**Kick-off: restroom cleaning robot**

A cleaning contractor who looks after stations and shopping centres can't find night staff for the toilets. They want a self-driving robot with an arm that sprays, scrubs, wipes and dries toilets, urinals and basins. We will build 60 a year.

**Where it works**
- Cubicles are 800 mm wide inside, with 550 mm clear at the door. The body, with everything fixed to it, may be 480 mm wide and 750 mm long. The arm folds within the door's width.
- Tiled floors are wet and fall 1 in 60 toward drains.
- People may walk in at any time. It must stop for them, and it needs a stop button.

**What it must do**
- Work on surfaces 250 to 850 mm above the floor, up to 500 mm ahead of its own front.
- Carry 5 kg on the arm's flange besides its own tool, and stay on its wheels at full stretch.
- Drive at 0.6 m/s and run 2.5 hours on a charge.
- Spray at 8 bar. Carry at least 9 L of fresh water, 4.5 L of waste and 2.5 L of detergent.
- Weigh no more than 100 kg dry.
- Keep leaks and spray away from anything electrical.

**What it must fit**
- The contractor's dock: 48 V, centred 370 mm above the floor, with two charge contacts 50 mm apart and two water couplings 144 mm apart on one level line.
- Other tools on the arm: flange ISO 9409-1-50-4-M6.

Cleaners refill the detergent and clear out paper and hair during a shift, with nothing but a key. The contractor's fitters have hand tools only, and must reach the battery and drives without taking the arm off.

We are a builder of special machines in small lots. We can't pay for hard moulding dies at this volume, and two people assemble each robot.

**Design reasoning**

**Standing in a cubicle**

The cubicle settles the drive. A body at the limits, 750 x 480 mm, has a diagonal of 890 mm and can't turn round in 800 mm. Two driven wheels with castors must turn to correct sideways, so I take four mecanum wheels, which also move the robot across.

Mecanum wheels steer properly only when all four carry load. A fall of 1 in 60 is 0.95°, and with opposite falls under the two axles the floor twists by 1.9°. Four rigid wheels would leave one in the air. Springs would keep them down but let the robot sway under the arm. So the front pair is fixed and the rear pair rides on an axle that rocks ±2.5°. Before the arm unfolds, two screw jacks run down until they meet this axle and lock it as it lies. They sit 92 mm off the middle, so 2.5° asks for 92 x tan 2.5° = 4.0 mm of their 6 mm each way. If one rear wheel took three quarters of 135 kg, bearing 175 mm from the middle, one jack would hold 993 N x 0.175 m / 0.092 m = 1,890 N. It is self-locking to 2,500 N.

The wheels sit as far out as the skirt allows, 3 mm inside it. The heavy things go low: the 14 kg battery lies between the axles, 82 mm left of the middle, because the arm stands 65 mm to the right. Above a 32 mm gap, through which two lidars look round, come the tanks and pumps, and above them the electronics on a shelf. Electronics under the tanks would need less cable, but every leak would find them. Battery and wheel drives do lie below the water, so a sheet with upstands at its cable entries roofs them, and a stainless tray over it drains to the floor.

**The arm**

A lifting column with a three-axis arm can place a nozzle but not also aim it under both sides of a rim. Placing and aiming a jet takes five axes, and the blower's flat outlet must also be turned to the surface, which makes six. The links are 425 and 400 mm. The worst case in the working zone is the brush, the longer tool, held upright at 850 mm, 500 mm ahead: the first wrist axis is then 761 mm from the shoulder, out of 825 mm.

The stretched shoulder carries the 5 kg at up to 0.97 m, which is 48 N m, and the arm's own weight. I estimate 155 N m in all, still to be tested. Its motor gives 2.4 N m, times 100 in the strain wave reducer is 240 N m, and after losses I count on 156 N m. One newton metre above an estimate shows nothing yet: the arm must be weighed, and the motor's heat at that torque tested, before release. The elbow holds load, tool and wrist, 11.8 kg at about 0.52 m, and a 4 kg forearm at 0.25 m: 70 N m against 87. The first wrist axis needs about 13 N m against 24, and the next two need less. The base turns about a vertical axis, so on this floor it holds only 155 x sin 0.95° = 2.6 N m, and the rest of its 87 N m is for acceleration. The shoulder's brake holds 2 x 100 = 200 N m.

That gives three joint sizes. The elbow's size fails at the shoulder, 87 against 155 N m. One large size for the wrist fails too: three reducers, each 1.2 kg heavier, at about 0.86 m add 30 N m to a shoulder that has 1 to spare. From the motor back, the shoulder takes the same plate, brake, board carrier, board and cap as the base and elbow joints.

The upper arm is a 90 x 3 mm tube of 6061. At 155 N m its stress is 155,000 / 17,300 = 9 MPa, so strength doesn't size it.

**Tools and water**

Nozzle and blower stay on the head. A brush fixed there would stand 268 mm beyond the blower's outlet and keep it off the seat. So brush and wiper hang in a rinse well at the left front. The head picks them up with an 80 N magnet and a 48 mm deep socket, whose two dogs turn them. Each has its own rinse nozzle, 1.2 L/min, one at a time, against a 3 L/min drain pump. A basket with 1.2 mm slots catches paper and hair, and lifts out by hand.

The 1.2 mm jet passes about 2.2 L/min at 8 bar, which is 29 W of water power from a 60 W pump.

**Lines to a moving wrist**

Power and signals run through the hollow joints, from board to board. Behind the elbow the cores get thinner, so a 12 A electronic fuse sits there. Water stays out of the joints, since a leak would reach the drive boards. The hose and two tool cables leave the hood in a closed conduit, which a reel draws back, and run under a cloth sleeve with recoil turns.

**Making sixty**

Sixty robots need 360 joint housings in three sizes. These are sand cast in A356 and bored on the mill. Dies are out, and machining a barrel with a side port from solid wastes most of the block. The chassis is laser-cut steel, 4 and 6 mm thick, welded, and the cabinet frame is sawn 40 mm aluminium profile. Flat ABS panels are routed. Covers curved both ways are vacuum formed, which asks for draft, 3° on the hood, and round edges. Hood and deck cover are trimmed from one forming, so their lines meet. Tanks are rotationally moulded with 4 mm walls. Small awkward shapes such as the well, tool head and clamps are printed in PA12. Reducers, motors, brakes, wheels, pumps and sensors are bought.

**Putting it together and getting back in**

Chassis, axle and battery come first, then the base shell, wet room, shelf, arm plate and covers. The arm goes on joint by joint, which two people can manage, and its caps close last, once the cables are plugged. For service the battery slides out to the left after the shell has come off forward, with the robot on its wheels. The hood's opening is a slot toward the front, so it comes off rearward past the arm. Detergent goes in behind a locked hatch.

**Check against the memo**

- Body: met, 430 mm wide over the side scanners' pods and 655 mm long, against 480 and 750.
- Folded arm: met for the joints. Turned fore and aft, they lie between 132 mm right and 176 mm left of the middle, inside the door. The sleeve's folds are to be tested.
- Working zone: met, 761 of 825 mm at worst. On the taller arm foot asked for below, the worst is the blower at 250 mm: the first wrist axis is then 566 mm out and 471 mm down from the shoulder, which is 736 mm.
- Floor: its twist is met, grip on wet tiles is to be tested. The twist asks for 1.9°, and the axle rocks 2.5° before it meets the hangers' feet, 100 mm off the middle. That leaves 100 x tan 0.6° = 1.0 mm there for paint and welding errors; a rock of 2° would leave 0.2 mm. The skirt's opening reaches 70 mm behind the rear axle, which keeps the raised wheel about 1.7 mm off the skirt; 67 mm would leave 1 mm.
- Tanks: met, about 10.5, 5.2 and 2.9 L against 9, 4.5 and 2.5.
- Dock: met, centred at 350 + 20 = 370 mm, with contacts 50 mm and couplings 144 mm apart, as asked. Flange: its sizes are met, its fit is to be tested. It locates by both pilot and pin, as the standard has it, and a few may bind, so the play of both must first be summed against their position tolerance.
- Spray pressure at the nozzle: missed as drawn. The pump gives 8 bar at its own outlet, and valve, hose and recoil turns take part of that. Their loss must be worked out, and a pump chosen that gives 8 bar on top of it.
- Speed: to be tested. 0.6 m/s asks 75 rpm of the wheels.
- Running time: to be tested. 48 V x 25 Ah lasts 2.5 h at an average of 480 W.
- Leaks and spray: missed as drawn. The slots for the fan and its air inlet in the rear panel open straight into the electronics room. Both need baffles, and then a spray test.
- Key-only care, with the arm turned aside from the well and a detergent bottle that has the matching coupling, and access to battery and drives with the arm on: met. Hand tools do for the latter, as six screws in the base's rear panel free the shell.
- Mass: missed. I estimate 113 kg against 100. Weight also steadies it, so I ask the contractor: may 113 kg stand, plus what the cures below add?
- 5 kg payload: missed at full stretch, and sideways is worst. With its own tools I estimate the centre of mass 40 mm inside the wheels' contact line, 113 x 9.81 x 0.04 = 44 N m. Five kilograms at 0.89 m beyond that line take all of it. The controller therefore allows 5 kg to about 700 mm sideways and 1,000 mm ahead, and holds elbow and tool under 0.5 m/s. Outriggers would cure it, but people could trip over them. So for the load they must reach only 100 mm past the contact line, both at the sides, 50 mm past the wheel covers, and in front, still inside the body's length. They must fold inside the 480 mm for driving, and be down before the arm unfolds: sideways 113 x 9.81 x 0.14 = 155 N m against the load's 39.
- Staying on its wheels with its own tools: to be tested. A pull of about 43 N at shoulder height on the stretched arm uses up the margin, and a sloping floor takes part of it first. The outriggers treble it; the pull of a leaning adult or hanging child must be worked out, and may ask for longer ones.
- Stop button: met, on the hood's left rear, about 980 mm above the floor.
- Stopping for people: missed, and the sensors' part in it is to be tested. There is no bumper, and the turning shoulder passes about 14 mm over the hood and 9 mm over the brush in its well, so the sensors' protective fields must stop the arm before a hand gets there. The arm's foot must grow by 120 - 9 = 111 mm, to the gap ISO 13854 asks for an arm, and sleeve, conduit and lines must be laid out anew for it. A contact edge round the base must stop the wheels. From 0.6 m/s they take 150 mm to stop, but the body's limits leave the edge 40 mm at each side, and 95 mm for front and rear together. So its depth and the speed near people must be worked out together.

**Not yet cured: mass, tipping, trapped arms and spray**

The model below has none of these changes yet. Outriggers, taller arm foot, contact edge, pump, baffles and the contractor's answer on the mass hold up its release.

design.py (build123d, millimetres) builds the pieces and their assembly, and ends with product, the parts list, where each made piece names the folder of its shop programs. Its other words: bodies: what moves as one, the first standing still; joins: how the copies of a body hold; joints: a tree, each at 0 in the pose drawn; stops: copies that meet at the end of a range; couples: gears, screws, belts and cables; rolls: how it runs on the floor; cables: drawn only; order: each copy with the way it comes from, and how far; show: about six seconds of the product at work; along: threaded on before the wire is fixed; slings: cloth or cord fast to two bodies; yearly: how many are made in a year; spec: the ratings, loads, sizes and flows of such a product; drives: what moves each axis; tools: tool points with their payload; unit: two parts of one bought reducer or screw; tolerances: datums, sizes and fits that matter, by piece. Part 1 of 6:

FILE: design.py
import functools
import math
from types import SimpleNamespace

from build123d import *


RIDE = 20  # all heights below count from a datum this far above the floor

# ---------------------------------------------------------------- body
REAR, FRONT, HALF = -320, 305, 190  # outer faces of the cabinet
PANEL, SEAM_GAP = 4, 1.5
INSIDE = HALF - PANEL
SKIRT_Z, RIM_Z, CABINET_Z, SEAM_Z = 40, 268, 300, 800
BASE_FRONT, BASE_CORNER = 268, 20
NOSE_FRONT, NOSE_HALF, NOSE_CORNER, NOSE_LIGHT_Z = 296, 155, 12, 175
ARCH = (-300, 60, 108)  # the skirt's opening behind the wheel cover, which also lets the rear wheel rock: from, to, top
COVER_PROUD, COVER_WALL, COVER_EDGE, COVER_DRAFT = 10, 2.5, 5, 3
COVER_OUTLINE = [(-303, 41, 8), (-303, 204, 84), (-178, 204, 70), (-88, 114, 70), (10, 114, 70), (88, 204, 70), (233, 204, 98), (233, 41, 8),
                 (24, 41, 45), (-3, 102, 8), (-72, 102, 8), (-92, 41, 35)]  # x, z, corner radius
COVER_BOSSES = [(-270, 145), (-165, 145), (85, 70), (190, 150)]
FORMED_WALL, HOOD_DRAFT, HOOD_EDGE = 3.1, 3, 12
HOOD_LINE = [(-350, 790, 0), (-228, 901, 300), (-152, 926, 60), (-100, 924, 50), (-12, 861, 200), (100, 837, 400), (160, 831, 300), (330, 799, 0)]  # x, z, corner radius
HOOD_END, DECK_END, SIDE_END, ARM_HOLE = 155, 253, 220, 106
WATER_BAR, SEAM_RIB, COLLAR_SKIRT = (5, 4), 2.2, 5  # the bar round the arm's slot: width, height; the free width of the rib in the hood's front seam; how far the collar's rim hangs below its floor
FRONT_WALL, FRONT_DRAFT, FRONT_CORNER, FRONT_KNEE_Z, FRONT_FOOT_X = 3.5, 1, 25, 470, 265
LOCK_HATCH = (-76, 24, 564, 644)  # openings in the right panel: x from, x to, z from, z to
TALL_HATCH = (118, 208, 496, 646)
HATCH_CORNER, LOCK_AT, LOCK_D = 6, (-26, 579), 12
LENS_L, LENS_W, LENS_T, SIDE_LIGHT, FRONT_LIGHT_Z = 240, 16, 5, (-20, 323), 350
RECESSES, RECESS_Z, RECESS_SIZE = (-211, 157), 333, (68, 13, 2)
TOP_SCREWS, TOP_SCREW_Z, LOW_SCREW = (-283, 36, 213), 749, (168, 358)
FRONT_SCREW_X, FRONT_SCREW_Z = 235, (TOP_SCREW_Z, 571)
SPEAKER_AT, SPEAKER_PITCH = (-236, 668), (10, 13)
POD_AT, POD_R, POD_TAIL, POD_PROUD, POD_SCREWS = (-198, 835), 35, 100, 25, ((-50, -14), (-70, -23))
POD_WALL, POD_WINDOW = 2, (30, 2, 20)  # the window in its front: half its height, and from and to how far out
STOP_AT, STOP_Z, PEDESTAL_D, STOP_HOLE = (-205, 78), 935, 50, 38  # the stop button stands behind the crest, 95 mm outside the shoulder's sweep
CONDUIT_X, CONDUIT_Y, CONDUIT_D, CONDUIT_HOLE, CONDUIT_RIB = -24, -134, 21, 32.5, (1, 4)  # rib: height, pitch
HOOD_BLOCK_TOP, DECK_BLOCK_TOP, COVER_BLOCK_W, KEEPER = 825, 812, 20, (25, 4)  # keeper: the steel disc on a rubber mount in a tool's handle
CONDUIT_END, CONDUIT_WAY, CONDUIT_GRIP, SADDLE = (96, -127, 985), (0.87, -0.15, 0.47), (20, 21, 4), (3, 218, 52, 962, 1006)  # grip: the clamp's length, half width and ears; saddle: its wall, from an angle, how far round, from and to what height
CAMERA_SLOT, SONARS, SONAR_D, SONAR_BED = (695, 80, 14), ((-135, 540), (135, 540)), 20, 0.1  # bed: sealant under the rim; slot: z, length, width
START_BUTTON, FRONT_FLAP = (-122, 775), (-62, 770, 70, 36)
REAR_SCREW_Z, SCREEN, FAN_AT, INLET_AT = (380, 540, 700), (530, 140, 220), (-60, 722), (60, 722)
DOCK_Z, DOCK_SIZE, DOCK_CONTACT_Y, DOCK_COUPLING_Y, DOCK_REACH, COUPLING_L, CONTACT_STUD = 350, (200, 46, 12), 25, 72, 28, 27, 32

WHEEL_D, WHEEL_W, WHEEL_Y, REAR_AXLE = 152, 42, 141, -230  # narrow wheels, as far out as the skirt allows
ROLLERS, ROLLER_D, ROLLER_L = 16, 17, 40  # short rollers keep the point of contact within 14 mm of a wheel's middle
FRONT_AXLE = 184  # as far ahead as the skirt allows, against the weight of the stretched arm
AXLE_Z = WHEEL_D / 2 - RIDE
STEEL, BEND_R, TRAY_HALF, SIDE_Z = 4, 5, 120, 15
DECK_TOP = RIM_Z - PANEL
DECK_X, DECK_HALF, BAY = (-315, 258), 182, (-149, 164, 112)
GEAR_FRAME, GEAR_PILOT, GEAR_PCD, GEAR_SHAFT, GEAR_SHAFT_L = 90, 50, 70, 14, 47
GEAR_STACK = ((GEAR_FRAME, 46), (GEAR_FRAME - 2, 34), (72, 32))  # diameter and length of gearbox, flat motor, and brake with encoder
ROCKER_TOP, ROCKER_W, PIVOT_Z, PIVOT_D, ROCK, ROCKER_HOLE = AXLE_Z + 52, 100, AXLE_Z + 74, 12, 2.5, 20
BLOCK_L, BLOCK_W, BLOCK_SCREWS = 84, 56, (56, 40)
HANGER_T, HANGER_FOOT, HANGER_X = 6, 100, BLOCK_L / 2 + 1.5
TRAY_REAR = REAR_AXLE + HANGER_X + HANGER_T
TRAY_FRONT, TRAY_FLOOR = FRONT_AXLE + ROCKER_W / 2, (REAR_AXLE + ROCKER_W / 2 + 4, FRONT_AXLE - ROCKER_W / 2)
RIB_H, RIB_TIP, RIB_FOOT, RIB_SPAN = 30, 20, 12, 70
JACK, JACK_Y, JACK_Z, JACK_ROD, JACK_LIFT, JACK_SCREWS = (44, 80), 92, 132, 12, 6, (24, 36)  # lift: the stroke to each side of a level axle
JACK_NUT = (18, 30, 40)  # on the rod, in the case: diameter, from, to
BATTERY, BATTERY_AT, BATTERY_PLAY = (240, 200, 220), (-30, 82), 3  # it lies far to the left, against the arm on the right
BATTERY_EAR, BATTERY_SCREW_Z, BATTERY_SOCKET = (20, 3), (162, 198), (30, 148)
LEAD_HOLE, DRIVE_HOLE, LEAD_HOLE_D, UPSTAND = (90, 154), (138, 86), 40, 10  # the two ways of cables into the base: to the battery, and to the wheel drives
WHEEL_DRIVE_AT, WHEEL_DRIVE_SCREWS = (165, 205), 90
SPACERS, SPACER_D = [(x, y) for x in (-245, 190) for y in (-158, 158)], 30
LIDARS, LIDAR_SCREWS = ((218, 0), (-262, 0)), 62
FLOOR_SENSOR, SENSOR_SCREWS, SENSOR_WINDOW = (-9, 13, 20, 14), 30, 8  # from, to, width, height; the window is a corner cut off at 45 degrees
FLOOR_SENSORS = [(50, 171, 90), (-170, 171, 90), (-301, 80, 180), (-301, -80, 180), (-170, -171, -90), (50, -171, -90), (241, -162, 0), (241, 162, 0)]  # x, y, and the way that it looks
RIM_SCREWS = [(x, y) for x in (-190, 135) for y in (-140, 140)]
TONGUE, TONGUE_AT, SKIRT_BLOCK = (26, 20), 225, (24, 44, 12)  # the tongues of the chassis's sides carry the skirt's front
CORNER_BLOCK, CORNER_SCREW, LUG, LUG_Y, LUG_SCREW_Z = (16, 16, 20), (INSIDE - 8, 250), (30, 90), 45, (185, 240)

# ---------------------------------------------------------------- cabinet frame and what it carries
FLOOR_Z, FLOOR_T, FLOOR_X = 308, 6, (REAR + PANEL + 1, 250)
FLOOR_TOP = FLOOR_Z + FLOOR_T
PROFILE, PROFILE_WALL, PORT_OFFSET = 40, 4, 12
POST_X, POST_Y, POST_TOP = (REAR + PANEL + PROFILE / 2, 224), INSIDE - PROFILE / 2, TOP_SCREW_Z + PROFILE / 2
RAIL_X = (POST_X[0] + PROFILE / 2, POST_X[1] - PROFILE / 2)
RAIL_BOLTS, RAIL_BOLT_Y, HOOD_BLOCKS, DECK_BLOCK, BLOCK_Y = (60, 150), POST_Y - 11, (-125, 15), 185, POST_Y + 11
PLATE_T, PLATE_X = 12, (40, 244)
PLATE_TOP = POST_TOP + PLATE_T
RISER, RISER_SLOT, DRAIN_HOLE, DRAIN_HOLE_D = (110, 165), (72, 22), (-298, -124), 20  # where the harness and the drain hose pass the floor
DRIP, DRIP_T, DRIP_RIM = (-314, 246, 144), 1.5, 22  # it reaches under the dock's couplings
TRAY_DRAIN, BILGE_HOSE, OVERFLOW_HOSE = (-298, 120), 20, 10  # what leaks or overflows runs out onto the floor, behind the left rear wheel
DRIP_TOP = FLOOR_TOP + DRIP_T
TANK_H, TANK_WALL, TANK_CORNER, TANK_HALF, TANK_MOUTH, STRAP_SEAT = 230, 4, 14, 120, 40, 222
TANKS = {"Fresh tank": (-275, -60, -TANK_HALF, TANK_HALF), "Waste tank": (-54, 121, -31, TANK_HALF), "Detergent tank": (-54, 121, -TANK_HALF, -32)}
MOUTH_INSET, STRAP_X, STRAP_W, STRAP_T, STRAP_R, STRAP_Y = 42, (-140, 60), 30, 2, 4, TANK_HALF + 13
CLEAN_OUT_AT, CLEAN_OUT_D = (0, 48), 63  # low in the waste tank's wall, behind the left panel: x, height in the tank
STRAP_PLAY, STRAP_PAD, PAD_FREE = 2, 4, 6  # room beside the tanks; the foam on them, squeezed and free
SHELF_TOP, SHELF_T, SHELF_X, SHELF_HALF, SHELF_DROP, SHELF_SCREW_Z = 660, 4, (-302, 242), POST_Y - PROFILE / 2, 70, (605, 635)
SHELF_SCREW_X, SHELF_HOLES, SHELF_HOLE_D, MAIN_SWITCH = (POST_X[0] + 11, POST_X[1] - 11), ((10, -95), (110, 95), (200, -20)), 40, (163, 618)
FILLER = (-26, 612)  # the detergent's coupling, behind the lock hatch
WELL, WELL_FLOOR, WELL_WALL, GUARD_X, GUARD_TOP, WELL_SCREWS = (168, 292, 24, 138), 560, 3, 184, 874, ((158, 45), (158, 120), (215, 14))
SUMP, TOOL_SEAT, NOZZLE_Z, WELL_SENSOR = (576, 590), 612, 632, (80, 600)  # the funnel's foot and rim; the tools hang above it
SIEVE_H, SIEVE_INSET, SIEVE_SLOT, SIEVE_PITCH, BASKET_PLAY = 14, 8, (1.2, 18), (4, 21), 0.5  # inset: so that it passes the nozzles
NEST_TOP, NEST_T, NEST_PLAY, KEY, KEY_H, KEY_LEAD, KEY_FLANGE = 790, 10, 0.3, 48, 24, (4, 12), (52, 56, 3)  # the square key under each handle; its lead-in: how far in, how high
BRUSH_AT, WIPER_AT, TOOL_TOP, WIPER_TOP, GRIP_L, TOOL_HEAD = (262, 76), (198, 106), 928, 922, 135, 46
FILL_VALVE, FILL_VALVE_AT, FILL_PORTS, FILL_SCREWS, LEAK_SENSOR_AT = (54, 26, 36), (-248, 12), 30, 44, (222, -133)
CONDUIT_GLAND, LOOP_Z, LOOP_X, LOOP_Y, REEL, REEL_Y = (10, -42), 790, -235, 22, (44, 40, 20), -62  # the conduit's store under the hood
RELEASE_AT, RELEASE_BOX, RELEASE_BUTTONS, RELEASE_SCREWS = (-112, 530), (44, 120, 30), 44, 100
# bought units on the drip tray and on the shelf: x, y, length along x, width along y, height; each has an ear at both ends in y
WET_UNITS = {"Jet pump": (163, -52, 70, 140, 74), "Drain pump": (163, 85, 56, 76, 58), "Dosing pump": (222, 42, 36, 40, 52), "Electrolysis cell": (222, 106, 36, 36, 150)}
DRY_UNITS = {"Computer": (-205, -62, 120, 120, 58), "Router": (-205, 75, 100, 90, 28), "Converter": (-90, 52, 90, 140, 38), "Safety unit": (10, 62, 70, 110, 80), "Arm controller": (105, -52, 110, 140, 60)}
EAR = 7
MANIFOLD_AT, MANIFOLD, VALVE_PITCH = (222, -62), (36, 116, 26), 26
PUMP_BOARD_AT, PUMP_BOARD, PUMP_BOARD_HOLES, STANDOFF = (-75, -72), (100, 70), (90, 60), 8
PUMP_BOARD_SOCKETS = [(-28, -27), (-8, -27), (12, -27), (30, -27), (28, 27), (4, 27), (-24, 27)]
HEAD_STEM, STEM_PLUG, GRIP_D = NEST_TOP - KEY_H - TOOL_SEAT, (14, 30), 37
GRIP_FLATS, GRIP_GUIDE, DOG = 28, 48, 6  # the handles' width across their flats, the length that the socket guides, and the depth of its dogs

# ---------------------------------------------------------------- arm
ARM_AT, SHOULDER_Z, UPPER_ARM, FOREARM = (120, -65), 995, 425, 400
HEADING, UPPER_RISE, FOREARM_RISE, WRIST_RISE, WRIST_LEAN, TOOL_TURN = -7, 14.5, -48, -11, 11, 10
FOOT_D, FOOT_T, FOOT_PCD, FOOT_PIN_R, FOOT_PIN_HOLE, FOOT_BORE = 150, 14, 132, 66, 7.98, 30
BOARD_T, PILLAR, CARRIER_T, RING_T, WAVE_GAP = 1.6, 5, 6, 3, 1.4
BRIDGE_PAD = (-25, 25, -27, -13)  # under the large board's transistors: x from, x to, y from, y to
FIT, PILOT_PLAY, GLUE, EASE = 0.05, 0.1, 0.05, 0.4  # clearance of spigots, and of a pilot that shares its work with a dowel; glue line, edge break
TUBE_WALL, TUBE_FLANGE, TUBE_PLUG, CROSS_PIN = 3, 5, 25, (3, 8)
WAIST_BLEND, PORT_BLEND, ELBOW_BLEND = 6, 3, 2  # radii of the castings

# The joint sizes. z = 0 is the reducer's seat, its output looks up, and the side port looks along +x.
# hollow: the tube's diameter, its encoder ring's seat, its journals and its bore; notch: the leads' way past carrier and board, from a radius and how wide
LARGE = SimpleNamespace(
    name="large", rear="large", flange_d=115, flange_t=9, flange_pcd=102, thread=4, body=90, depth=27.5, out_z=21, in_z=-33.5, bore=29, shaft=35, out_d=76, out_pcd=57, out_turn=0, in_d=42, in_pcd=35.5, in_thread=3,
    ring_d=116, ring_l=16, taper=6, waist=104, rear_d=116, length=113, rear_bore=96, neck=83, ledge=-58, plate_pcd=90, cap_pcd=106, cap_end=-131, cap_edge=8,
    port_z=-58, port_d=100, port_face=68, port_bore=88, port_depth=14, port_core=76, port_thread=5, port_pin=(3, 8), slot=(-58, -90, 18, 43.5),
    stator=85, stack=13, stack_z=-50, windings=5.5, air_gap=63, rotor_bore=51, coils=18, magnets=20, seat_z=-54.5, bearing=(25, 37, 7), inner_ring=28.8, wave=(36.6, 32, 0.4), collar=28.5, spindle_bore=20,
    plate_flange=5, plate_t=11.5, brake_d=70, brake_t=14, brake_pcd=62, hollow=(18, 16, 15, 13), tail_bearing=24, skirt=112, seal=102, pocket=72, web=7, lift=3, out_pin=(4, 10), tube=90,
    board_d=92, board_bore=18, board_pcd=82, notch=(35.5, 28), flange_screw=16, out_screw=12, rotor_screw=25, brake_screw=35, port_screw=12)
SMALL = SimpleNamespace(
    name="small", rear="small", flange_d=84, flange_t=7, flange_pcd=74, thread=3, body=64, depth=28.5, out_z=20, in_z=-35.5, bore=19, shaft=24, out_d=54, out_pcd=40, out_turn=0, in_d=32, in_pcd=25.5, in_thread=3,
    ring_d=86, ring_l=13, taper=4, waist=78, rear_d=86, length=107, rear_bore=70, neck=58, ledge=-56, plate_pcd=64, cap_pcd=79, cap_end=-128, cap_edge=6,
    port_z=-45, port_d=70, port_face=53, port_bore=60, port_depth=12, port_core=50, port_thread=4, port_pin=(2, 6), slot=(-50, -69, 13, 30.5),
    stator=60, stack=10, stack_z=-49, windings=4.5, air_gap=44, rotor_bore=33, coils=18, magnets=20, seat_z=-51.5, bearing=(17, 26, 5), inner_ring=19.9, wave=(25.6, 21.4, 0.3), collar=19, spindle_bore=13,
    plate_flange=4, plate_t=9.5, brake_d=56, brake_t=12, brake_pcd=48, hollow=(12, 11, 10, 8), tail_bearing=19, skirt=82, seal=74, pocket=47, web=6, lift=3, out_pin=(3, 8), tube=70,
    board_d=66, board_bore=12, board_pcd=56, notch=(27.5, 18), flange_screw=12, out_screw=10, rotor_screw=20, brake_screw=30, port_screw=10)
# The shoulder has a size 32 reducer and a wider motor; from its ledge back it takes the large joint's pieces.
SHOULDER = SimpleNamespace(**vars(LARGE) | dict(
    name="shoulder", flange_d=147, flange_t=11, flange_pcd=132, thread=5, body=115, depth=32.5, out_z=25, in_z=-39.5, bore=36, shaft=44, out_d=97, out_pcd=72, out_turn=15, in_d=54, in_pcd=45, in_thread=4,
    ring_d=148, ring_l=14, taper=38, waist=108, length=125, ledge=-70, cap_end=-143, port_z=-60, port_face=84, slot=(-70, -97, 18, 43.5),
    stator=100, stack=15, stack_z=-56.5, windings=6, air_gap=75, rotor_bore=62, coils=24, magnets=28, seat_z=-60.5, skirt=144, seal=130, pocket=56, web=9, lift=5, flange_screw=20, out_screw=16))
for j in (LARGE, SMALL, SHOULDER):
    j.shoulder = j.out_z + j.lift  # the next housing seats here on the output hub
    j.seal_z = j.out_z - 7.5
    j.bearing_z = j.ledge - 1 - j.bearing[2]
    j.brake_z = j.ledge - j.plate_t
    j.reader_z = j.brake_z - j.brake_t
    j.tail_z = j.reader_z - 16  # the end of the hollow shaft and of its bearing
    j.carrier_z = j.tail_z - 1
    j.board_z = j.carrier_z - PILLAR
    j.journal, j.brake_seat, j.brake_flats, j.ring_seat = j.bearing[0] + 0.012, j.bearing[0] - 0.2, j.bearing[0] - 1.2, j.bearing[0] - 1.5
    j.port = Plane((j.port_face, 0, j.port_z), x_dir=(0, 0, 1), z_dir=(-1, 0, 0)).location  # on the port's face, looking in
# The plugs on the drive boards
PLUGS = {"large": {"port": (-27, 20), "port signal": (20, 30), "bore": (-38, 0), "bore signal": (21, 3), "motor": (0, -36), "brake": (35, 19.5), "encoders": (-14, 36)},
         "small": {"port": (11.5, 1), "port signal": (18.5, 0), "bore": (-11.5, 0.5), "bore signal": (-18.5, 0), "motor": (-3, -25), "brake": (21.5, 12), "encoders": (-3, 26)}}
TERMINAL_PITCH, PIN_IN, PRESS = 15, 3, 0.02  # of the large board's motor terminals; how deep a port's dowel is pressed in; interference of dowels and rings
FOOT_H = SHOULDER_Z + LARGE.port_z - LARGE.shoulder - PLATE_TOP
ELBOW_Z, ELBOW_L, ELBOW_FACE, ELBOW_WALL = 60, 102, 62, 4.5
FUSE, FUSE_PORTS = (44, 24, 12), 30  # under the elbow's end wall
ELBOW_PORT = Plane((ELBOW_FACE, 0, ELBOW_Z), x_dir=(0, 0, 1), z_dir=(-1, 0, 0)).location
UPPER_TUBE = UPPER_ARM - SHOULDER.port_face - LARGE.port_face - 2 * TUBE_FLANGE
FORE_TUBE = FOREARM - ELBOW_FACE - SMALL.port_face - 2 * TUBE_FLANGE
FLANGE_Z, ISO_D, ISO_PCD, ISO_BORE, ISO_PIN = 34, 63, 50, 31.5, 6  # ISO 9409-1-50-4-M6
GUIDE_W, GUIDE_RIM, UPPER_GUIDE, FORE_GUIDE = 12, 12, 175, 270  # hose guides, from the joint before
GUIDE_TURNS, COIL_R, COIL_L, COIL_AT = (172, 0, 60), 21, 50, (56, -130)  # the lines' recoil turns, and where they begin from their guides
LINES, SHROUD_D, SHROUD_SEAL, SHROUD_TOP = (6, 6, 3), 96, 90, 20  # water hose, tool cable, camera cable; the shroud over the last reducer, in that joint's frame
COLLAR_D, COLLAR_H, COLLAR_Z, COLLAR_TILT, CLOTH, BAND = 172, 14, 838, 9, 1.0, 1.5

# ---------------------------------------------------------------- tool: z = 0 on the flange, the tool hangs toward -z, its lid looks to -y
SENSOR_D, SENSOR_T, SENSOR_PCD = 76, 16, 52
BRACKET_D, BRACKET_END, ARM_T = 68, -64, 8
STEM_D, STEM_END, STEM_SPIGOT, STEM_BORE, SPIGOT_L, STEM_WALL, STEM_RING = 50, -162, 30, 20, 16, (-122, -118), (53, 5)
HEAD_W, HEAD_D, LID_Z, HEAD_WALL, LID_T = 48, 56, (-254, -170), 2.5, 2.5
DUCT_X, DUCT_END, LIP, GRILLE_Z, GRILLE_D, CHEEK = (-24, 14), -326, (-42, -312), (-258, -270), (32, 26), 6  # the half grille under the lid, and the whole one at the side
BLOWER_AT, BLOWER_D, BLOWER_Z = (-2.5, -8), 26, (-306, -284)
SOCKET_AT, SOCKET_D, SOCKET_PLAY, LINER_D, MAGNET = (-5, 34), 47, 0.15, 40, (25, 19)  # the socket takes a tool's handle, and the magnet keeps it in
MAGNET_Z, LINER_L = DUCT_END + GRIP_GUIDE - 0.5, GRIP_GUIDE - DOG
NOZZLE_AT, NOZZLE_D, CLAMP_Z, CLAMP_HALF, HOSE_ELBOWS = (-38, -6), 8, (-230, -200), 17, ((-62, -8), (-48, 12))
CAMERA_AT, CAMERA_Z, HOOD_SCREWS = (-34, 46), (-160, -130), ((-40, 42), (-26, 50))

PITCH = {3: 0.5, 4: 0.7, 5: 0.8, 6: 1.0, 8: 1.25, 10: 1.5, 12: 1.75}
CLEAR = {3: 3.4, 4: 4.5, 5: 5.5, 6: 6.6, 8: 9, 10: 11}
CUT, UP, DOWN = Mode.SUBTRACT, (Align.CENTER, Align.CENTER, Align.MIN), (Align.CENTER, Align.CENTER, Align.MAX)
FLIP = Rot(180, 0, 0)


# ================================================================ features that many pieces share
def facing(at, way, across=None):
    """A place whose z axis looks along way."""
    return Plane(at, x_dir=across, z_dir=way).location


def ring_of(pcd, count, z=0, start=0):
    return [Rot(0, 0, start + 360 * k / count) * Pos(pcd / 2, 0, z) for k in range(count)]


def radial(d, z, count=6, start=30):
    """Places on a cylinder's skin that look outward."""
    return [place * Rot(0, 90, 0) for place in ring_of(d, count, z, start)]


def corners(length, width):
    return [(x * length / 2, y * width / 2) for x in (-1, 1) for y in (-1, 1)]


def outline(points, plane=Plane.XY):
    """A face through points (u, v) or (u, v, corner radius)."""
    with BuildSketch() as sketch:
        with BuildLine():
            Polyline(*[p[:2] for p in points], close=True)
        make_face()
        for u, v, *r in points:
            if r and r[0]:
                fillet(sketch.vertices().sort_by_distance((u, v, 0))[0], r[0])
    return plane * sketch.sketch.face()


def inset(points, wall):
    """The same outline, one wall further in."""
    flat = [Vector(*p[:2]) for p in points]
    turn = math.copysign(1, sum(a.cross(b).Z for a, b in zip(flat, flat[1:] + flat[:1])))
    out = []
    for a, b, c, (_, _, *r) in zip(flat[-1:] + flat, flat, flat[1:] + flat[:1], points):
        m, n = (Vector(0, 0, turn).cross(way).normalized() for way in (b - a, c - b))
        corner = b + (m + n) * (wall / (1 + m.dot(n)))
        out.append((corner.X, corner.Y, r[0] - math.copysign(wall, m.cross(n).Z * turn) if r and r[0] else 0))
    return out


def rounded(u0, u1, v0, v1, r, plane=Plane.XY):
    return outline([(u0, v0, r), (u1, v0, r), (u1, v1, r), (u0, v1, r)], plane)


def eased(profile, size=EASE):
    """A turned profile (diameter, z), with its square outer corners broken."""
    points = [Vector(d / 2, z) for d, z in profile]
    turn = math.copysign(1, sum(a.X * b.Y - b.X * a.Y for a, b in zip(points, points[1:] + points[:1])))
    out = []
    for a, b, c in zip(points[-1:] + points, points, points[1:] + points[:1]):
        u, v = (b - a).normalized(), (c - b).normalized()
        square = u.cross(v).Z * turn > 0.99 and b.X > 0 and min((b - a).length, (c - b).length) > 2.2 * size
        out += [b - u * size, b + v * size] if square else [b]
    return [(round(2 * p.X, 3), round(p.Y, 3)) for p in out]


def spin(profile, mode=Mode.ADD):
    revolve(outline([(d / 2, z) for d, z in profile], Plane.XZ), Axis.Z, mode=mode)


def disc(d, z0, z1, mode=Mode.ADD, at=(0, 0)):
    with Locations((*at, min(z0, z1))):
        Cylinder(d / 2, abs(z1 - z0), align=UP, mode=mode)


def tube(d, bore, z0, z1, mode=Mode.ADD):
    spin([(bore, z0), (d, z0), (d, z1), (bore, z1)], mode)


def block(x0, x1, y0, y1, z0, z1, r=0, mode=Mode.ADD):
    extrude(rounded(x0, x1, y0, y1, r, Plane.XY.offset(z0)), z1 - z0, dir=(0, 0, 1), mode=mode)


def drill(places, d, depth):
    """Holes that go down each place's z axis."""
    with Locations(*places):
        with Locations((0, 0, 1)):
            Cylinder(d / 2, depth + 1, align=DOWN, mode=CUT)


def tap(places, d, depth):
    """Blind threads, drilled three pitches deeper."""
    drill(places, d, depth)
    drill(places, round(d - PITCH[d], 1), depth + 3 * PITCH[d])


def stud(places, d, height):
    with Locations(*places):
        Cylinder(d / 2, height, align=UP)


def on_top(points, z):
    return [Pos(x, y, z) for x, y in points]


def on_side(points, y):
    """Places (x, z) on a face that looks away from the robot's middle."""
    return [facing((x, y, z), (0, math.copysign(1, y), 0), (1, 0, 0)) for x, z in points]


def on_end(points, x, way):
    return [facing((x, y, z), (way, 0, 0), (0, 1, 0)) for y, z in points]


def folded(path, t, r, plane):
    """The section of a bent sheet: path is its middle line, r the inner radius."""
    with BuildLine() as middle:
        FilletPolyline(*path, radius=r + t / 2)
    with BuildSketch() as section:
        trace(middle.line, line_width=t)
    return plane * section.sketch


# ================================================================ standard parts
CAP_HEAD = {3: (5.5, 3, 2.5), 4: (7, 4, 3), 5: (8.5, 5, 4), 6: (10, 6, 5), 8: (13, 8, 6)}  # head diameter, height, key
BUTTON_HEAD = {3: (5.7, 1.65, 2), 4: (7.6, 2.2, 2.5), 5: (9.5, 2.75, 3), 6: (10.5, 3.3, 4)}
SUNK_HEAD = {3: (6.72, 1.86, 2), 4: (8.96, 2.48, 2.5), 5: (11.2, 3.1, 3)}
PAN_HEAD = {2.2: (4.2, 1.8, 1.5), 2.9: (5.5, 2.4, 2), 4.2: (8, 3.4, 3)}
NUTS = {6: (10, 6.8), 10: (16, 11.4)}  # across flats, height


def make_screw(standard, d, length):
    head, high, key = {"ISO4762": CAP_HEAD, "ISO7380": BUTTON_HEAD, "ISO10642": SUNK_HEAD, "TAPPING": PAN_HEAD}[standard][d]
    tip = [(0, -length), (0.2 * d, -length), (d, 0.8 * d - length)] if standard == "TAPPING" else [(0, -length), (0.76 * d, -length), (d, 0.12 * d - length)]
    top = {"ISO4762": [(d, 0), (head, 0), (head, 0.9 * high), (0.9 * head, high), (0, high)],
           "ISO7380": [(d, 0), (head, 0), (head, 0.15 * high), (0.85 * head, 0.55 * high), (0.5 * head, high), (0, high)],
           "ISO10642": [(d, -high), (head, 0), (0, 0)],
           "TAPPING": [(d, 0), (head, 0), (head, 0.58 * high), (0.65 * head, high), (0, high)]}[standard]
    with BuildPart() as screw:
        spin(tip + top)
        with BuildSketch(Plane.XY.offset(top[-1][1])):
            RegularPolygon(key / 2, 6, major_radius=False)
        extrude(amount=-0.55 * high, mode=CUT)
    return screw.part


def make_lock_nut(d):
    flats, high = NUTS[d]
    with BuildPart() as nut:
        with BuildSketch():
            RegularPolygon(flats / 2, 6, major_radius=False)
        extrude(amount=0.74 * high)
        disc(0.94 * flats, 0, high)
        disc(d, 0, high, CUT)
    return nut.part


def make_panel_nut(d, flats, high):
    with BuildPart() as nut:
        with BuildSketch():
            RegularPolygon(flats / 2, 6, major_radius=False)
            Circle(d / 2, mode=CUT)
        extrude(amount=high)
    return nut.part


def make_standoff(high, deep):
    with BuildPart() as standoff:
        with BuildSketch():
            RegularPolygon(2.75, 6, major_radius=False)
        extrude(amount=high)
        disc(3, 0, -deep)
        disc(3, high, high - deep, CUT)
    return standoff.part


def make_ring(d, bore, high):
    """A washer, bearing ring, seal or band that stands on z = 0."""
    with BuildPart() as ring:
        tube(d, bore, 0, high)
    return ring.part


def make_bearing_ring(j, outer):
    bore, d, high = j.bearing
    with BuildPart() as ring:
        tube(*((d, j.inner_ring + 0.2) if outer else (j.inner_ring, bore)), 0, high)
        with Locations((0, 0, high / 2)):
            Torus((bore + d) / 4, 0.15 * (d - bore) + (0 if outer else FIT), mode=Mode.ADD if outer else CUT)
    return ring.part


def make_dowel(d, length):
    with BuildPart() as pin:
        spin(eased([(0, 0), (d, 0), (d, length), (0, length)]))
    return pin.part


def make_o_ring(bore, cord):
    with BuildPart() as ring:
        Torus((bore + cord) / 2, cord / 2)
    return ring.part


def make_wave_washer(d, bore, thick):
    """Three waves, drawn 0.3 higher than their gap."""
    swing = (WAVE_GAP + 0.3 - thick) / 2
    rim = lambda r: Edge.make_spline([(r * math.cos(a), r * math.sin(a), swing - 0.15 + swing * math.cos(3 * a)) for a in (k * math.pi / 18 for k in range(36))], periodic=True)
    with BuildPart() as washer:
        extrude(Face.make_surface_from_curves(rim(bore / 2), rim(d / 2)), thick, dir=(0, 0, 1))
    return washer.part


# ================================================================ chassis
def gear_screws(x, y):
    return [p * Rot(0, 0, 45) * q for p in on_side([(x, AXLE_Z)], y) for q in ring_of(GEAR_PCD, 4)]


def gear_seat(x, y):
    """Pilot bore and screw holes of a gearmotor, and the slot by which its shaft comes in from below."""
    drill(on_side([(x, AXLE_Z)], y), GEAR_PILOT + 0.4, STEEL)
    drill(gear_screws(x, y), CLEAR[5], STEEL)
    with BuildSketch(Plane(on_side([(x, AXLE_Z / 2)], y)[0])) as way:
        SlotCenterToCenter(AXLE_Z, 22, rotation=90)
    extrude(way.sketch, -STEEL, mode=CUT)


def wheel_drive_screws(y):
    return on_side([(WHEEL_DRIVE_AT[0] + dx, WHEEL_DRIVE_AT[1]) for dx in (-WHEEL_DRIVE_SCREWS / 2, WHEEL_DRIVE_SCREWS / 2)], y)


def battery_screws(y):
    reach = BATTERY[0] / 2 + BATTERY_EAR[0] - 9
    return on_side([(BATTERY_AT[0] + dx, z) for dx in (-reach, reach) for z in BATTERY_SCREW_Z], y)


def channel(half, base, tip):
    return [(-half, tip), (-half, base), (half, base), (half, tip)]


ROCKER_PATH = channel(TRAY_HALF - STEEL / 2, ROCKER_TOP - STEEL / 2, AXLE_Z - 38)


def make_chassis_floor():
    """It ties the sides together and carries the battery."""
    with BuildPart() as floor:
        block(*TRAY_FLOOR, STEEL - TRAY_HALF, TRAY_HALF - STEEL, SIDE_Z, SIDE_Z + STEEL)
    return floor.part


def make_chassis_side(side):
    """The battery slides out through the left one (1)."""
    face, top, step, (reach, high) = Plane.XZ.offset(-side * TRAY_HALF), DECK_TOP - STEEL, ROCKER_TOP + 16, TONGUE
    tongue = [(TRAY_FRONT + dx, TONGUE_AT + way * (high / 2 - less)) for way in (-1, 1) for dx, less in ((0, 0), (reach - 4, 0), (reach, 4))[::-way]]
    edge = [(TRAY_FLOOR[0], SIDE_Z), (TRAY_FRONT, SIDE_Z), *tongue, (TRAY_FRONT, top), (TRAY_REAR, top), (TRAY_REAR, step + 5), (TRAY_FLOOR[0], step)]
    half, seat = BATTERY[0] / 2 + BATTERY_PLAY, SIDE_Z + STEEL
    window = (BATTERY_AT[0] - half, BATTERY_AT[0] + half, seat - 1, seat + BATTERY[2] + BATTERY_PLAY, 3) if side > 0 else (-130, 70, 70, 210, 25)
    with BuildPart() as plate:
        extrude(outline(edge, face), STEEL, dir=(0, -side, 0))
        extrude(rounded(*window, face), STEEL, dir=(0, -side, 0), mode=CUT)
        gear_seat(FRONT_AXLE, side * TRAY_HALF)
        drill(wheel_drive_screws(side * TRAY_HALF), CLEAR[4], STEEL)
        if side > 0:
            drill(battery_screws(TRAY_HALF), 5, STEEL)
    return plate.part


def lidar_screws(z):
    return [Pos(x, y + dy, z) for x, y in LIDARS for dy in (-LIDAR_SCREWS / 2, LIDAR_SCREWS / 2)]


def make_rear_lug():
    """It hangs under the deck's rear edge, and takes the screws of the base's rear panel."""
    wide, high = LUG
    with BuildPart() as lug:
        block(-wide / 2, wide / 2, DECK_TOP - STEEL - high, DECK_TOP - STEEL, 0, STEEL)
        drill(on_top([(0, z) for z in LUG_SCREW_Z], STEEL), 4, STEEL)
    return lug.part


def make_chassis_deck():
    with BuildPart() as deck:
        block(*DECK_X, -DECK_HALF, DECK_HALF, DECK_TOP - STEEL, DECK_TOP, 15)
        block(BAY[0], BAY[1], -BAY[2], BAY[2], DECK_TOP - STEEL, DECK_TOP, 5, CUT)
        drill(on_top(SPACERS, DECK_TOP), CLEAR[8], STEEL)
        drill(on_top([LEAD_HOLE], DECK_TOP), LEAD_HOLE_D + 4, STEEL)
        drill(on_top([TRAY_DRAIN], DECK_TOP), BILGE_HOSE + 4, STEEL)
        drill(on_top(RIM_SCREWS, DECK_TOP) + lidar_screws(DECK_TOP), 4, STEEL)
    return deck.part


def hanger_foot_z():
    """The rocking axle meets the hanger's foot at the end of its swing."""
    a = math.radians(ROCK)
    return round(PIVOT_Z - (PIVOT_Z - ROCKER_TOP - HANGER_FOOT * math.sin(a)) / math.cos(a), 2)


JACK_HOLES = [(y, JACK[1] / 2 + 6 + z) for y, z in corners(*JACK_SCREWS)]


def make_axle_hanger():
    top, foot = DECK_TOP - STEEL, hanger_foot_z()
    with BuildPart() as hanger:
        extrude(outline([(-HANGER_FOOT, foot), (HANGER_FOOT, foot), (TRAY_HALF, foot + 40), (TRAY_HALF, top), (-TRAY_HALF, top), (-TRAY_HALF, foot + 40)]), HANGER_T, dir=(0, 0, 1))
        drill([Pos(0, PIVOT_Z, HANGER_T)], PIVOT_D + 0.2, HANGER_T)
        drill([Pos(side * JACK_Y + y, JACK_Z + z, HANGER_T) for side in (-1, 1) for y, z in JACK_HOLES], CLEAR[5], HANGER_T)
        block(-66, 66, PIVOT_Z + 35, top - 25, 0, HANGER_T, 15, CUT)  # the rear motors' cables pass here
    return hanger.part


def block_screws(z):
    return [Pos(REAR_AXLE + x, y, z) * FLIP for x, y in corners(*BLOCK_SCREWS)]


def make_rocking_axle():
    with BuildPart() as rocker:
        extrude(folded(ROCKER_PATH, STEEL, BEND_R, Plane.YZ.offset(REAR_AXLE - ROCKER_W / 2)), ROCKER_W, dir=(1, 0, 0))
        for y in (-TRAY_HALF, TRAY_HALF):
            gear_seat(REAR_AXLE, y)
        drill(block_screws(ROCKER_TOP - STEEL), CLEAR[6], STEEL)
        drill(on_top([(REAR_AXLE, -60), (REAR_AXLE, 60)], ROCKER_TOP), ROCKER_HOLE, STEEL)  # motor cables
    return rocker.part


def make_axle_rib():
    """An arch: two close the rocking axle's channel and brace its legs, the third ties the sides in front of the drives."""
    y, top = TRAY_HALF - STEEL, ROCKER_TOP - STEEL
    half = [(RIB_SPAN, top - RIB_H, 20), (y - RIB_FOOT, RIB_TIP, 3), (y, RIB_TIP, 0), (y, top - BEND_R - 1, 0), (y - BEND_R - 1, top, 0)]
    with BuildPart() as rib:
        extrude(outline(half + [(-u, v, r) for u, v, r in half[::-1]]), STEEL, dir=(0, 0, 1))
    return rib.part


def jack_screws():
    return on_end(JACK_HOLES, -JACK[0] / 2, -1)


def make_jack_case():
    """Before the arm works, each of the two jacks runs down until it meets the rocking axle, however that lies on a sloping floor, and so locks it; they lift for driving."""
    (side, high), (nut, low, top) = JACK, JACK_NUT
    with BuildPart() as case:
        block(-side / 2, side / 2, -side / 2, side / 2, 0, high, 3)
        disc(JACK_ROD + 0.1, 0, low, CUT)
        disc(nut + 0.2, low - JACK_LIFT, top + JACK_LIFT, CUT)
        drill(jack_screws(), 5, 9)
    return case.part


def make_jack_rod():
    """Its foot is crowned."""
    foot, (nut, low, top) = ROCKER_TOP - JACK_Z, JACK_NUT
    with BuildPart() as rod:
        spin([(0, foot), (6, foot), (18, foot + 1), (18, foot + 5), (JACK_ROD, foot + 5), (JACK_ROD, low), (nut, low), (nut, top), (0, top)])
    return rod.part


def make_pivot_block():
    with BuildPart() as pivot:
        block(REAR_AXLE - BLOCK_L / 2, REAR_AXLE + BLOCK_L / 2, -BLOCK_W / 2, BLOCK_W / 2, ROCKER_TOP, PIVOT_Z + 14, 4)
        drill(on_end([(0, PIVOT_Z)], REAR_AXLE + BLOCK_L / 2, 1), PIVOT_D + 2, BLOCK_L)
        tap(block_screws(ROCKER_TOP), 6, 14)
    return pivot.part


def make_grommet(hole, wall, high=1.5):
    with BuildPart() as grommet:
        spin([(hole - 4, high), (hole + 5, high), (hole + 5, 0), (hole, 0), (hole, -wall), (hole + 1.4, -wall), (hole - 1, -wall - 3), (hole - 4, -wall - 3)])
    return grommet.part


def riser_slot(more, z):
    """The harness's way through the cabinet's floor."""
    (x, y), (length, width) = RISER, RISER_SLOT
    return rounded(x - length / 2 - more, x + length / 2 + more, y - width / 2 - more, y + width / 2 + more, 8 + more, Plane.XY.offset(z))


def make_oblong_grommet():
    with BuildPart() as grommet:
        for more, z, high in ((2.5, FLOOR_TOP, 1.5), (0, FLOOR_Z, FLOOR_T), (0.7, FLOOR_Z - 2, 2)):
            extrude(riser_slot(more, z), high, dir=(0, 0, 1))
        extrude(riser_slot(-2, FLOOR_Z - 2), FLOOR_T + 4, dir=(0, 0, 1), mode=CUT)
    return grommet.part


def make_flanged_bush():
    """ISO 3547: 0.05 over its H7 seat."""
    with BuildPart() as bush:
        spin([(PIVOT_D, 1), (20, 1), (20, 0), (PIVOT_D + 2.05, 0), (PIVOT_D + 2.05, -14), (PIVOT_D, -14)])
    return bush.part


PIN_GRIP = 2 * (HANGER_X + HANGER_T)


def pivot_pin_profile():
    """The nut draws its washer onto the shoulder, so that the hangers don't pinch the bushes."""
    d, step = PIVOT_D - 0.05, -PIN_GRIP
    return eased([(0, 7), (20, 7), (20, 0), (d, 0), (d, step), (8, step), (8, step - 2.5), (10, step - 2.5), (10, step - 16), (0, step - 16)], EASE)


def make_pivot_pin():
    with BuildPart() as pin:
        spin(pivot_pin_profile())
        for side in (-1, 1):  # spanner flats
            block(-12, 12, *sorted((side * 8.5, side * 12)), 2, 7, mode=CUT)
    return pin.part


def make_gearmotor_case():
    """Its mounting face is z = 0, its shaft looks up. It is wide and short, so that two fit back to back."""
    z = 0
    with BuildPart() as case:
        for d, length in GEAR_STACK:
            disc(d, z, z - length)
            z -= length
        chamfer(case.edges().group_by(Axis.Z)[-1], 1)
        disc(GEAR_PILOT, 0, 3)
        disc(GEAR_SHAFT + 0.1, 3, -20, CUT)
        drill(ring_of(GEAR_PCD, 4, 0, 45), 5, 10)
    return case.part


HUB_SEAT = WHEEL_Y - TRAY_HALF + STEEL
HUB_L = GEAR_SHAFT_L - HUB_SEAT + 1


def make_gearmotor_shaft():
    with BuildPart() as shaft:
        spin(eased([(0, -19.9), (GEAR_SHAFT, -19.9), (GEAR_SHAFT, 3.1), (20, 3.1), (20, HUB_SEAT), (GEAR_SHAFT, HUB_SEAT), (GEAR_SHAFT, GEAR_SHAFT_L), (0, GEAR_SHAFT_L)]))
        block(4, 9, -2.5, 2.5, HUB_SEAT + 2, GEAR_SHAFT_L - 2)  # key, DIN 6885 5 x 5
        drill([Pos(0, 0, GEAR_SHAFT_L)], 5, 13)
    return shaft.part


def make_mecanum_wheel(hand):
    """Rollers at 45 degrees between two plates, right-handed (1) or left-handed (-1); the inner face is z = 0."""
    r, half, end = ROLLER_D / 2, ROLLER_L / 2, ROLLER_D / 2 - 1.5
    with BuildPart() as roller:
        with BuildSketch(Plane.XZ):
            with BuildLine():
                ThreePointArc((end, -half), (r, 0), (end, half))
                Polyline((end, half), (0, half), (0, -half), (end, -half))
            make_face()
        revolve(axis=Axis.Z)
    with BuildPart() as wheel:
        for z in (2, WHEEL_W - 6):
            tube(WHEEL_D - 12, 30, z, z + 4)
        tube(40, 28, 2, WHEEL_W - 2)
        tube(30, GEAR_SHAFT + 0.02, 0, HUB_L)
        block(0, 9.3, -2.52, 2.52, 0, HUB_L, mode=CUT)
        with Locations(*[p * Rot(-45 * hand, 0, 0) for p in ring_of(WHEEL_D - ROLLER_D, ROLLERS, WHEEL_W / 2)]):
            add(roller.part)
    return wheel.part


def make_battery():
    """In its place. Two ears lie against the chassis's left side."""
    (length, width, high), (x, y), (ear, thick), (plug_x, plug_y), seat = BATTERY, BATTERY_AT, BATTERY_EAR, BATTERY_SOCKET, SIDE_Z + STEEL
    with BuildPart() as pack:
        block(x - length / 2, x + length / 2, y - width / 2, y + width / 2, seat, seat + high, 8)
        block(x - length / 2 - ear, x + length / 2 + ear, TRAY_HALF, TRAY_HALF + thick, BATTERY_SCREW_Z[0] - 12, BATTERY_SCREW_Z[1] + 12)
        block(plug_x - 50, plug_x, plug_y - 19, plug_y + 19, seat + high, seat + high + 14, 4)  # power and charge socket
        block(x - 55, x + 55, y + width / 2 - 25, y + width, seat + high - 70, seat + high - 40, mode=CUT)  # grip
        drill(battery_screws(TRAY_HALF + thick), CLEAR[5], thick)
    return pack.part


def make_wheel_drive():
    with BuildPart() as drive:
        block(-55, 55, -38, 38, 0, 30, 3)
        with Locations(*on_top([(x, 0) for x in range(-45, 46, 10)], 30)):  # cooling fins
            Box(4, 76, 12, mode=CUT)
        drill([Pos(x, 0, 0) * FLIP for x in (-WHEEL_DRIVE_SCREWS / 2, WHEEL_DRIVE_SCREWS / 2)], 4, 9)
    return drive.part


def spacer_profile():
    return eased([(0, 0), (SPACER_D, 0), (SPACER_D, FLOOR_Z - DECK_TOP), (0, FLOOR_Z - DECK_TOP)], 0.8)


def make_cabinet_spacer():
    with BuildPart() as spacer:
        spin(spacer_profile())
        disc(8, 0, FLOOR_Z - DECK_TOP, CUT)
    return spacer.part


def make_lidar():
    with BuildPart() as lidar:
        block(-20, 20, -LIDAR_SCREWS / 2 - 6, LIDAR_SCREWS / 2 + 6, 0, 4, 6)
        spin(eased([(0, 0), (50, 0), (50, 14), (46, 16), (46, 28), (50, 30), (50, 34), (0, 34)], 1))
        drill(on_top([(0, -LIDAR_SCREWS / 2), (0, LIDAR_SCREWS / 2)], 4), CLEAR[4], 4)
    return lidar.part


def sensor_places():
    return [Pos(x, y, FLOOR_Z) * Rot(0, 0, way) for x, y, way in FLOOR_SENSORS]


def sensor_ears(z):
    return [Pos(0, y, z) * FLIP for y in (-SENSOR_SCREWS / 2, SENSOR_SCREWS / 2)]


def sensor_screws(z):
    return [place * ear for place in sensor_places() for ear in sensor_ears(z)]

def make_floor_sensor():
    """It hangs under the cabinet's floor, above the lidars' plane, and looks out through the gap and down past the rim, at feet and steps.
    The middle of its field meets the floor 300 mm out from the body, twice the way of a stop from full speed."""
    back, front, wide, high = FLOOR_SENSOR
    with BuildPart() as sensor:
        extrude(outline([(back, 0), (front, 0), (front, SENSOR_WINDOW - high), (front - SENSOR_WINDOW, -high), (back, -high)], Plane.XZ), wide / 2, both=True)
        block(-5, 5, -SENSOR_SCREWS / 2 - 4, SENSOR_SCREWS / 2 + 4, -3, 0, 3)
        drill(sensor_ears(-3), CLEAR[3], 3)
    return sensor.part


# ================================================================ base shell
SKIRT_PATH = [(REAR, PANEL / 2 - HALF), (BASE_FRONT - PANEL / 2, PANEL / 2 - HALF), (BASE_FRONT - PANEL / 2, HALF - PANEL / 2), (REAR, HALF - PANEL / 2)]
NOSE_PATH = [(BASE_FRONT, PANEL / 2 - NOSE_HALF), (NOSE_FRONT - PANEL / 2, PANEL / 2 - NOSE_HALF), (NOSE_FRONT - PANEL / 2, NOSE_HALF - PANEL / 2), (BASE_FRONT, NOSE_HALF - PANEL / 2)]


def lens_opening(place):
    return rounded(-LENS_L / 2 - 0.15, LENS_L / 2 + 0.15, -LENS_W / 2 - 0.15, LENS_W / 2 + 0.15, 4, Plane(place))


def lens_slot(place, depth):
    extrude(lens_opening(place * Pos(0, 0, 1)), depth + 1, dir=-Plane(place).z_dir, mode=CUT)


def make_base_skirt():
    with BuildPart() as skirt:
        extrude(folded(SKIRT_PATH, PANEL, BASE_CORNER - PANEL, Plane.XY.offset(SKIRT_Z)), DECK_TOP - SKIRT_Z, dir=(0, 0, 1))
        extrude(rounded(ARCH[0], ARCH[1], 0, ARCH[2], 10, Plane.XZ), HALF, both=True, mode=CUT)
        for y in (-HALF, HALF):
            drill(on_side(COVER_BOSSES, y), 3.4, PANEL)
        drill(on_end([(0, NOSE_LIGHT_Z)], BASE_FRONT, 1), 12, PANEL)  # cable of the nose light
    return skirt.part


NOSE_LIGHT = on_end([(0, NOSE_LIGHT_Z)], NOSE_FRONT, 1)[0]


def make_base_nose():
    with BuildPart() as nose:
        extrude(folded(NOSE_PATH, PANEL, NOSE_CORNER - PANEL, Plane.XY.offset(SKIRT_Z)), DECK_TOP - SKIRT_Z, dir=(0, 0, 1))
        lens_slot(NOSE_LIGHT, PANEL)
    return nose.part


def make_skirt_block():
    """Cemented behind the skirt's front."""
    wide, high, thick = SKIRT_BLOCK
    with BuildPart() as lug:
        block(-wide / 2, wide / 2, -high / 2, high / 2, 0, thick, 1)
        block(-STEEL / 2 - 0.5, STEEL / 2 + 0.5, -TONGUE[1] / 2 - 1, TONGUE[1] / 2 + 1, 0, thick, 1.6, CUT)
    return lug.part


def make_corner_block():
    """Cemented into a rear corner of the skirt."""
    wide, high, thick = CORNER_BLOCK
    with BuildPart() as lug:
        block(-wide / 2, wide / 2, -high / 2, high / 2, 0, thick, 1)
        drill([Pos(0, 0, thick)], 3.4, thick)
    return lug.part


def base_rear_screws():
    """Into the chassis's lugs, and into the skirt's corner blocks."""
    return on_end([(y, z) for y in (-LUG_Y, LUG_Y) for z in LUG_SCREW_Z], REAR, -1), on_end([(side * CORNER_SCREW[0], CORNER_SCREW[1]) for side in (-1, 1)], REAR, -1)


def make_base_rear_panel():
    with BuildPart() as panel:
        block(REAR, REAR + PANEL, 0.25 - INSIDE, INSIDE - 0.25, SKIRT_Z, DECK_TOP)
        drill(sum(base_rear_screws(), []), 5, PANEL)
    return panel.part


def make_base_rim():
    """It roofs battery and drives, and sheds water over its edge. It is bedded in sealant round its openings, which isn't drawn"""
    half = [(REAR, HALF, 2), (BASE_FRONT, HALF, BASE_CORNER), (BASE_FRONT, NOSE_HALF, 4), (NOSE_FRONT, NOSE_HALF, NOSE_CORNER)]
    with BuildPart() as rim:
        extrude(outline(half + [(x, -y, r) for x, y, r in half[::-1]], Plane.XY.offset(DECK_TOP)), PANEL, dir=(0, 0, 1))
        for x, y in LIDARS:
            block(x - 28, x + 28, y - 40, y + 40, DECK_TOP, RIM_Z, 8, CUT)
        drill(on_top(SPACERS, RIM_Z), SPACER_D + 3, PANEL)
        drill(on_top([LEAD_HOLE, DRIVE_HOLE], RIM_Z), LEAD_HOLE_D, PANEL)
        drill(on_top([TRAY_DRAIN], RIM_Z), BILGE_HOSE, PANEL)
        drill(on_top(RIM_SCREWS, RIM_Z), 5.5, PANEL)
    return rim.part


@functools.cache
def wheel_cover_body(wall, below):
    """The right cover's skin, or with a wall its inside; below carries it on into the skirt."""
    with BuildPart() as body:
        foot = outline(inset(COVER_OUTLINE, wall - below * math.tan(math.radians(COVER_DRAFT))), Plane.XZ.offset(HALF - below))
        extrude(foot if foot.normal_at().Y < 0 else -foot, COVER_PROUD - wall + below, taper=COVER_DRAFT)
        fillet(body.edges().group_by(Axis.Y)[0], COVER_EDGE - wall)
    return body.part


def make_wheel_cover(side):
    with BuildPart() as cover:
        add(wheel_cover_body(0, -0.2))  # it seats on its bosses
        add(wheel_cover_body(COVER_WALL, 1), mode=CUT)
        if side > 0:
            mirror(about=Plane.XZ, mode=Mode.REPLACE)
    return cover.part


def make_cover_boss():
    with BuildPart() as boss:
        tube(16, 2.3, 0, COVER_PROUD - COVER_WALL)
    return boss.part


# ================================================================ cabinet frame
POSTS = [(x, y) for x in POST_X for y in (-POST_Y, POST_Y)]
POST_PORTS = [(x, y + dy) for x, y in POSTS for dy in (-PORT_OFFSET, PORT_OFFSET)]
BRACKET_X, BRACKET_T, BRACKET_FOOT = (RECESSES[0], LOW_SCREW[0]), 4, INSIDE - 20
BRACKET_PATH = [(INSIDE - 30, FLOOR_TOP + BRACKET_T / 2), (INSIDE - BRACKET_T / 2, FLOOR_TOP + BRACKET_T / 2), (INSIDE - BRACKET_T / 2, LOW_SCREW[1] + 10)]


def ears(unit):
    x, y, _, width, _ = unit
    return [(x, y - width / 2 - EAR), (x, y + width / 2 + EAR)]


def tray_screws():
    """Tank straps, pumps, cell and manifold are screwed through the drip tray into the floor."""
    straps = [(x, y) for x in STRAP_X for y in (-STRAP_Y, STRAP_Y)]
    return straps + [p for unit in WET_UNITS.values() for p in ears(unit)] + [(MANIFOLD_AT[0] + x, MANIFOLD_AT[1] + y) for x, y in MANIFOLD_SCREWS]


MANIFOLD_SCREWS = ((-12, -VALVE_PITCH), (-12, VALVE_PITCH))


def make_cabinet_floor():
    with BuildPart() as floor:
        block(*FLOOR_X, 1 - INSIDE, INSIDE - 1, FLOOR_Z, FLOOR_TOP, 10)
        for x0, x1 in ((-215, -100), (-60, 90)):  # lightening windows under the drip tray
            for y0, y1 in ((-100, -15), (15, 100)):
                block(x0, x1, y0, y1, FLOOR_Z, FLOOR_TOP, 20, CUT)
        extrude(riser_slot(0, FLOOR_Z), FLOOR_T, dir=(0, 0, 1), mode=CUT)
        drill(on_top(POST_PORTS, FLOOR_TOP), CLEAR[6], FLOOR_T)
        drill(on_top([DRAIN_HOLE, TRAY_DRAIN], FLOOR_TOP), DRAIN_HOLE_D, FLOOR_T)
        drill(on_top(SPACERS, FLOOR_TOP), CLEAR[8], FLOOR_T)
        drill(sensor_screws(0), 3, FLOOR_T)
        drill(on_top(tray_screws() + [(x, y) for x in BRACKET_X for y in (-BRACKET_FOOT, BRACKET_FOOT)], FLOOR_TOP), 4, FLOOR_T)
    return floor.part


def profile_section():
    """40 x 40 hollow profile with two screw ports."""
    inner = PROFILE / 2 - PROFILE_WALL
    room = [(inner, -inner, 1), (inner, inner, 1), (5, inner, 1), (5, PORT_OFFSET - 5, 4), (-5, PORT_OFFSET - 5, 4), (-5, inner, 1)]
    with BuildSketch() as section:
        RectangleRounded(PROFILE, PROFILE, 2)
        add(outline(room + [(-x, -y, r) for x, y, r in room]), mode=CUT)
        with Locations((0, PORT_OFFSET), (0, -PORT_OFFSET)):
            Circle(2.5, mode=CUT)
    return section.sketch


def profile_ports(length):
    return [place for dy in (-PORT_OFFSET, PORT_OFFSET) for place in (Pos(0, dy, length), Pos(0, dy, 0) * FLIP)]


def post_holes(front):
    """Access holes and seats of the rail's screws, and the threads for shelf and panels; alike on both sides, so that one post serves left and right."""
    x, h, out = POST_X[front], PROFILE / 2, 1 if front else -1
    rail = [(0, TOP_SCREW_Z + dz - FLOOR_TOP) for dz in (-PORT_OFFSET, PORT_OFFSET)]
    sides = [(SHELF_SCREW_X[front], z) for z in SHELF_SCREW_Z]
    sides += [(TOP_SCREWS[2], TOP_SCREW_Z), *((FRONT_SCREW_X, z) for z in FRONT_SCREW_Z)] if front else [(TOP_SCREWS[0], TOP_SCREW_Z)]
    taps = [place for y in (-h, h) for place in on_side([(u - x, z - FLOOR_TOP) for u, z in sides], y)]
    return on_end(rail, out * h, out), on_end(rail, -out * h, -out), taps + ([] if front else on_end([(0, z - FLOOR_TOP) for z in REAR_SCREW_Z], -h, -1))


def make_post(front):
    length, (access, seats, taps) = POST_TOP - FLOOR_TOP, post_holes(front)
    with BuildPart() as post:
        extrude(profile_section(), length, dir=(0, 0, 1))
        drill(profile_ports(length), 6, 20)
        drill(access, 11, PROFILE_WALL)
        drill(seats, CLEAR[6], PROFILE_WALL)
        drill(taps, 4, PROFILE_WALL)
    return post.part


RAIL_PLACE = Plane((RAIL_X[0], 0, TOP_SCREW_Z), x_dir=(0, 1, 0), z_dir=(1, 0, 0)).location


def rail_holes():
    """For the arm plate's bolts, the cover blocks' screws and the side panel's screw."""
    h = PROFILE / 2
    across = lambda y, xs: [place for face in (-h, h) for place in on_side([(y - POST_Y, x - RAIL_X[0]) for x in xs], face)]
    return across(RAIL_BOLT_Y, RAIL_BOLTS), across(BLOCK_Y, (*HOOD_BLOCKS, DECK_BLOCK)), on_end([(0, TOP_SCREWS[1] - RAIL_X[0])], h, 1)


def make_top_rail():
    """Along z, with +x toward the outside; turned over, it serves the other side."""
    length, (bolts, screws, taps) = RAIL_X[1] - RAIL_X[0], rail_holes()
    with BuildPart() as rail:
        extrude(profile_section(), length, dir=(0, 0, 1))
        drill(profile_ports(length), 6, 20)
        drill(bolts, CLEAR[6], PROFILE_WALL)
        drill(screws, CLEAR[4], PROFILE_WALL)
        drill(taps, 4, PROFILE_WALL)
    return rail.part


def plate_bolts():
    return on_top([p for p in POST_PORTS if p[0] > 0] + [(x, y) for x in RAIL_BOLTS for y in (-RAIL_BOLT_Y, RAIL_BOLT_Y)], PLATE_TOP)


def foot_places(pcd, count, start):
    return [Pos(*ARM_AT, PLATE_TOP) * p for p in ring_of(pcd, count, 0, start)]
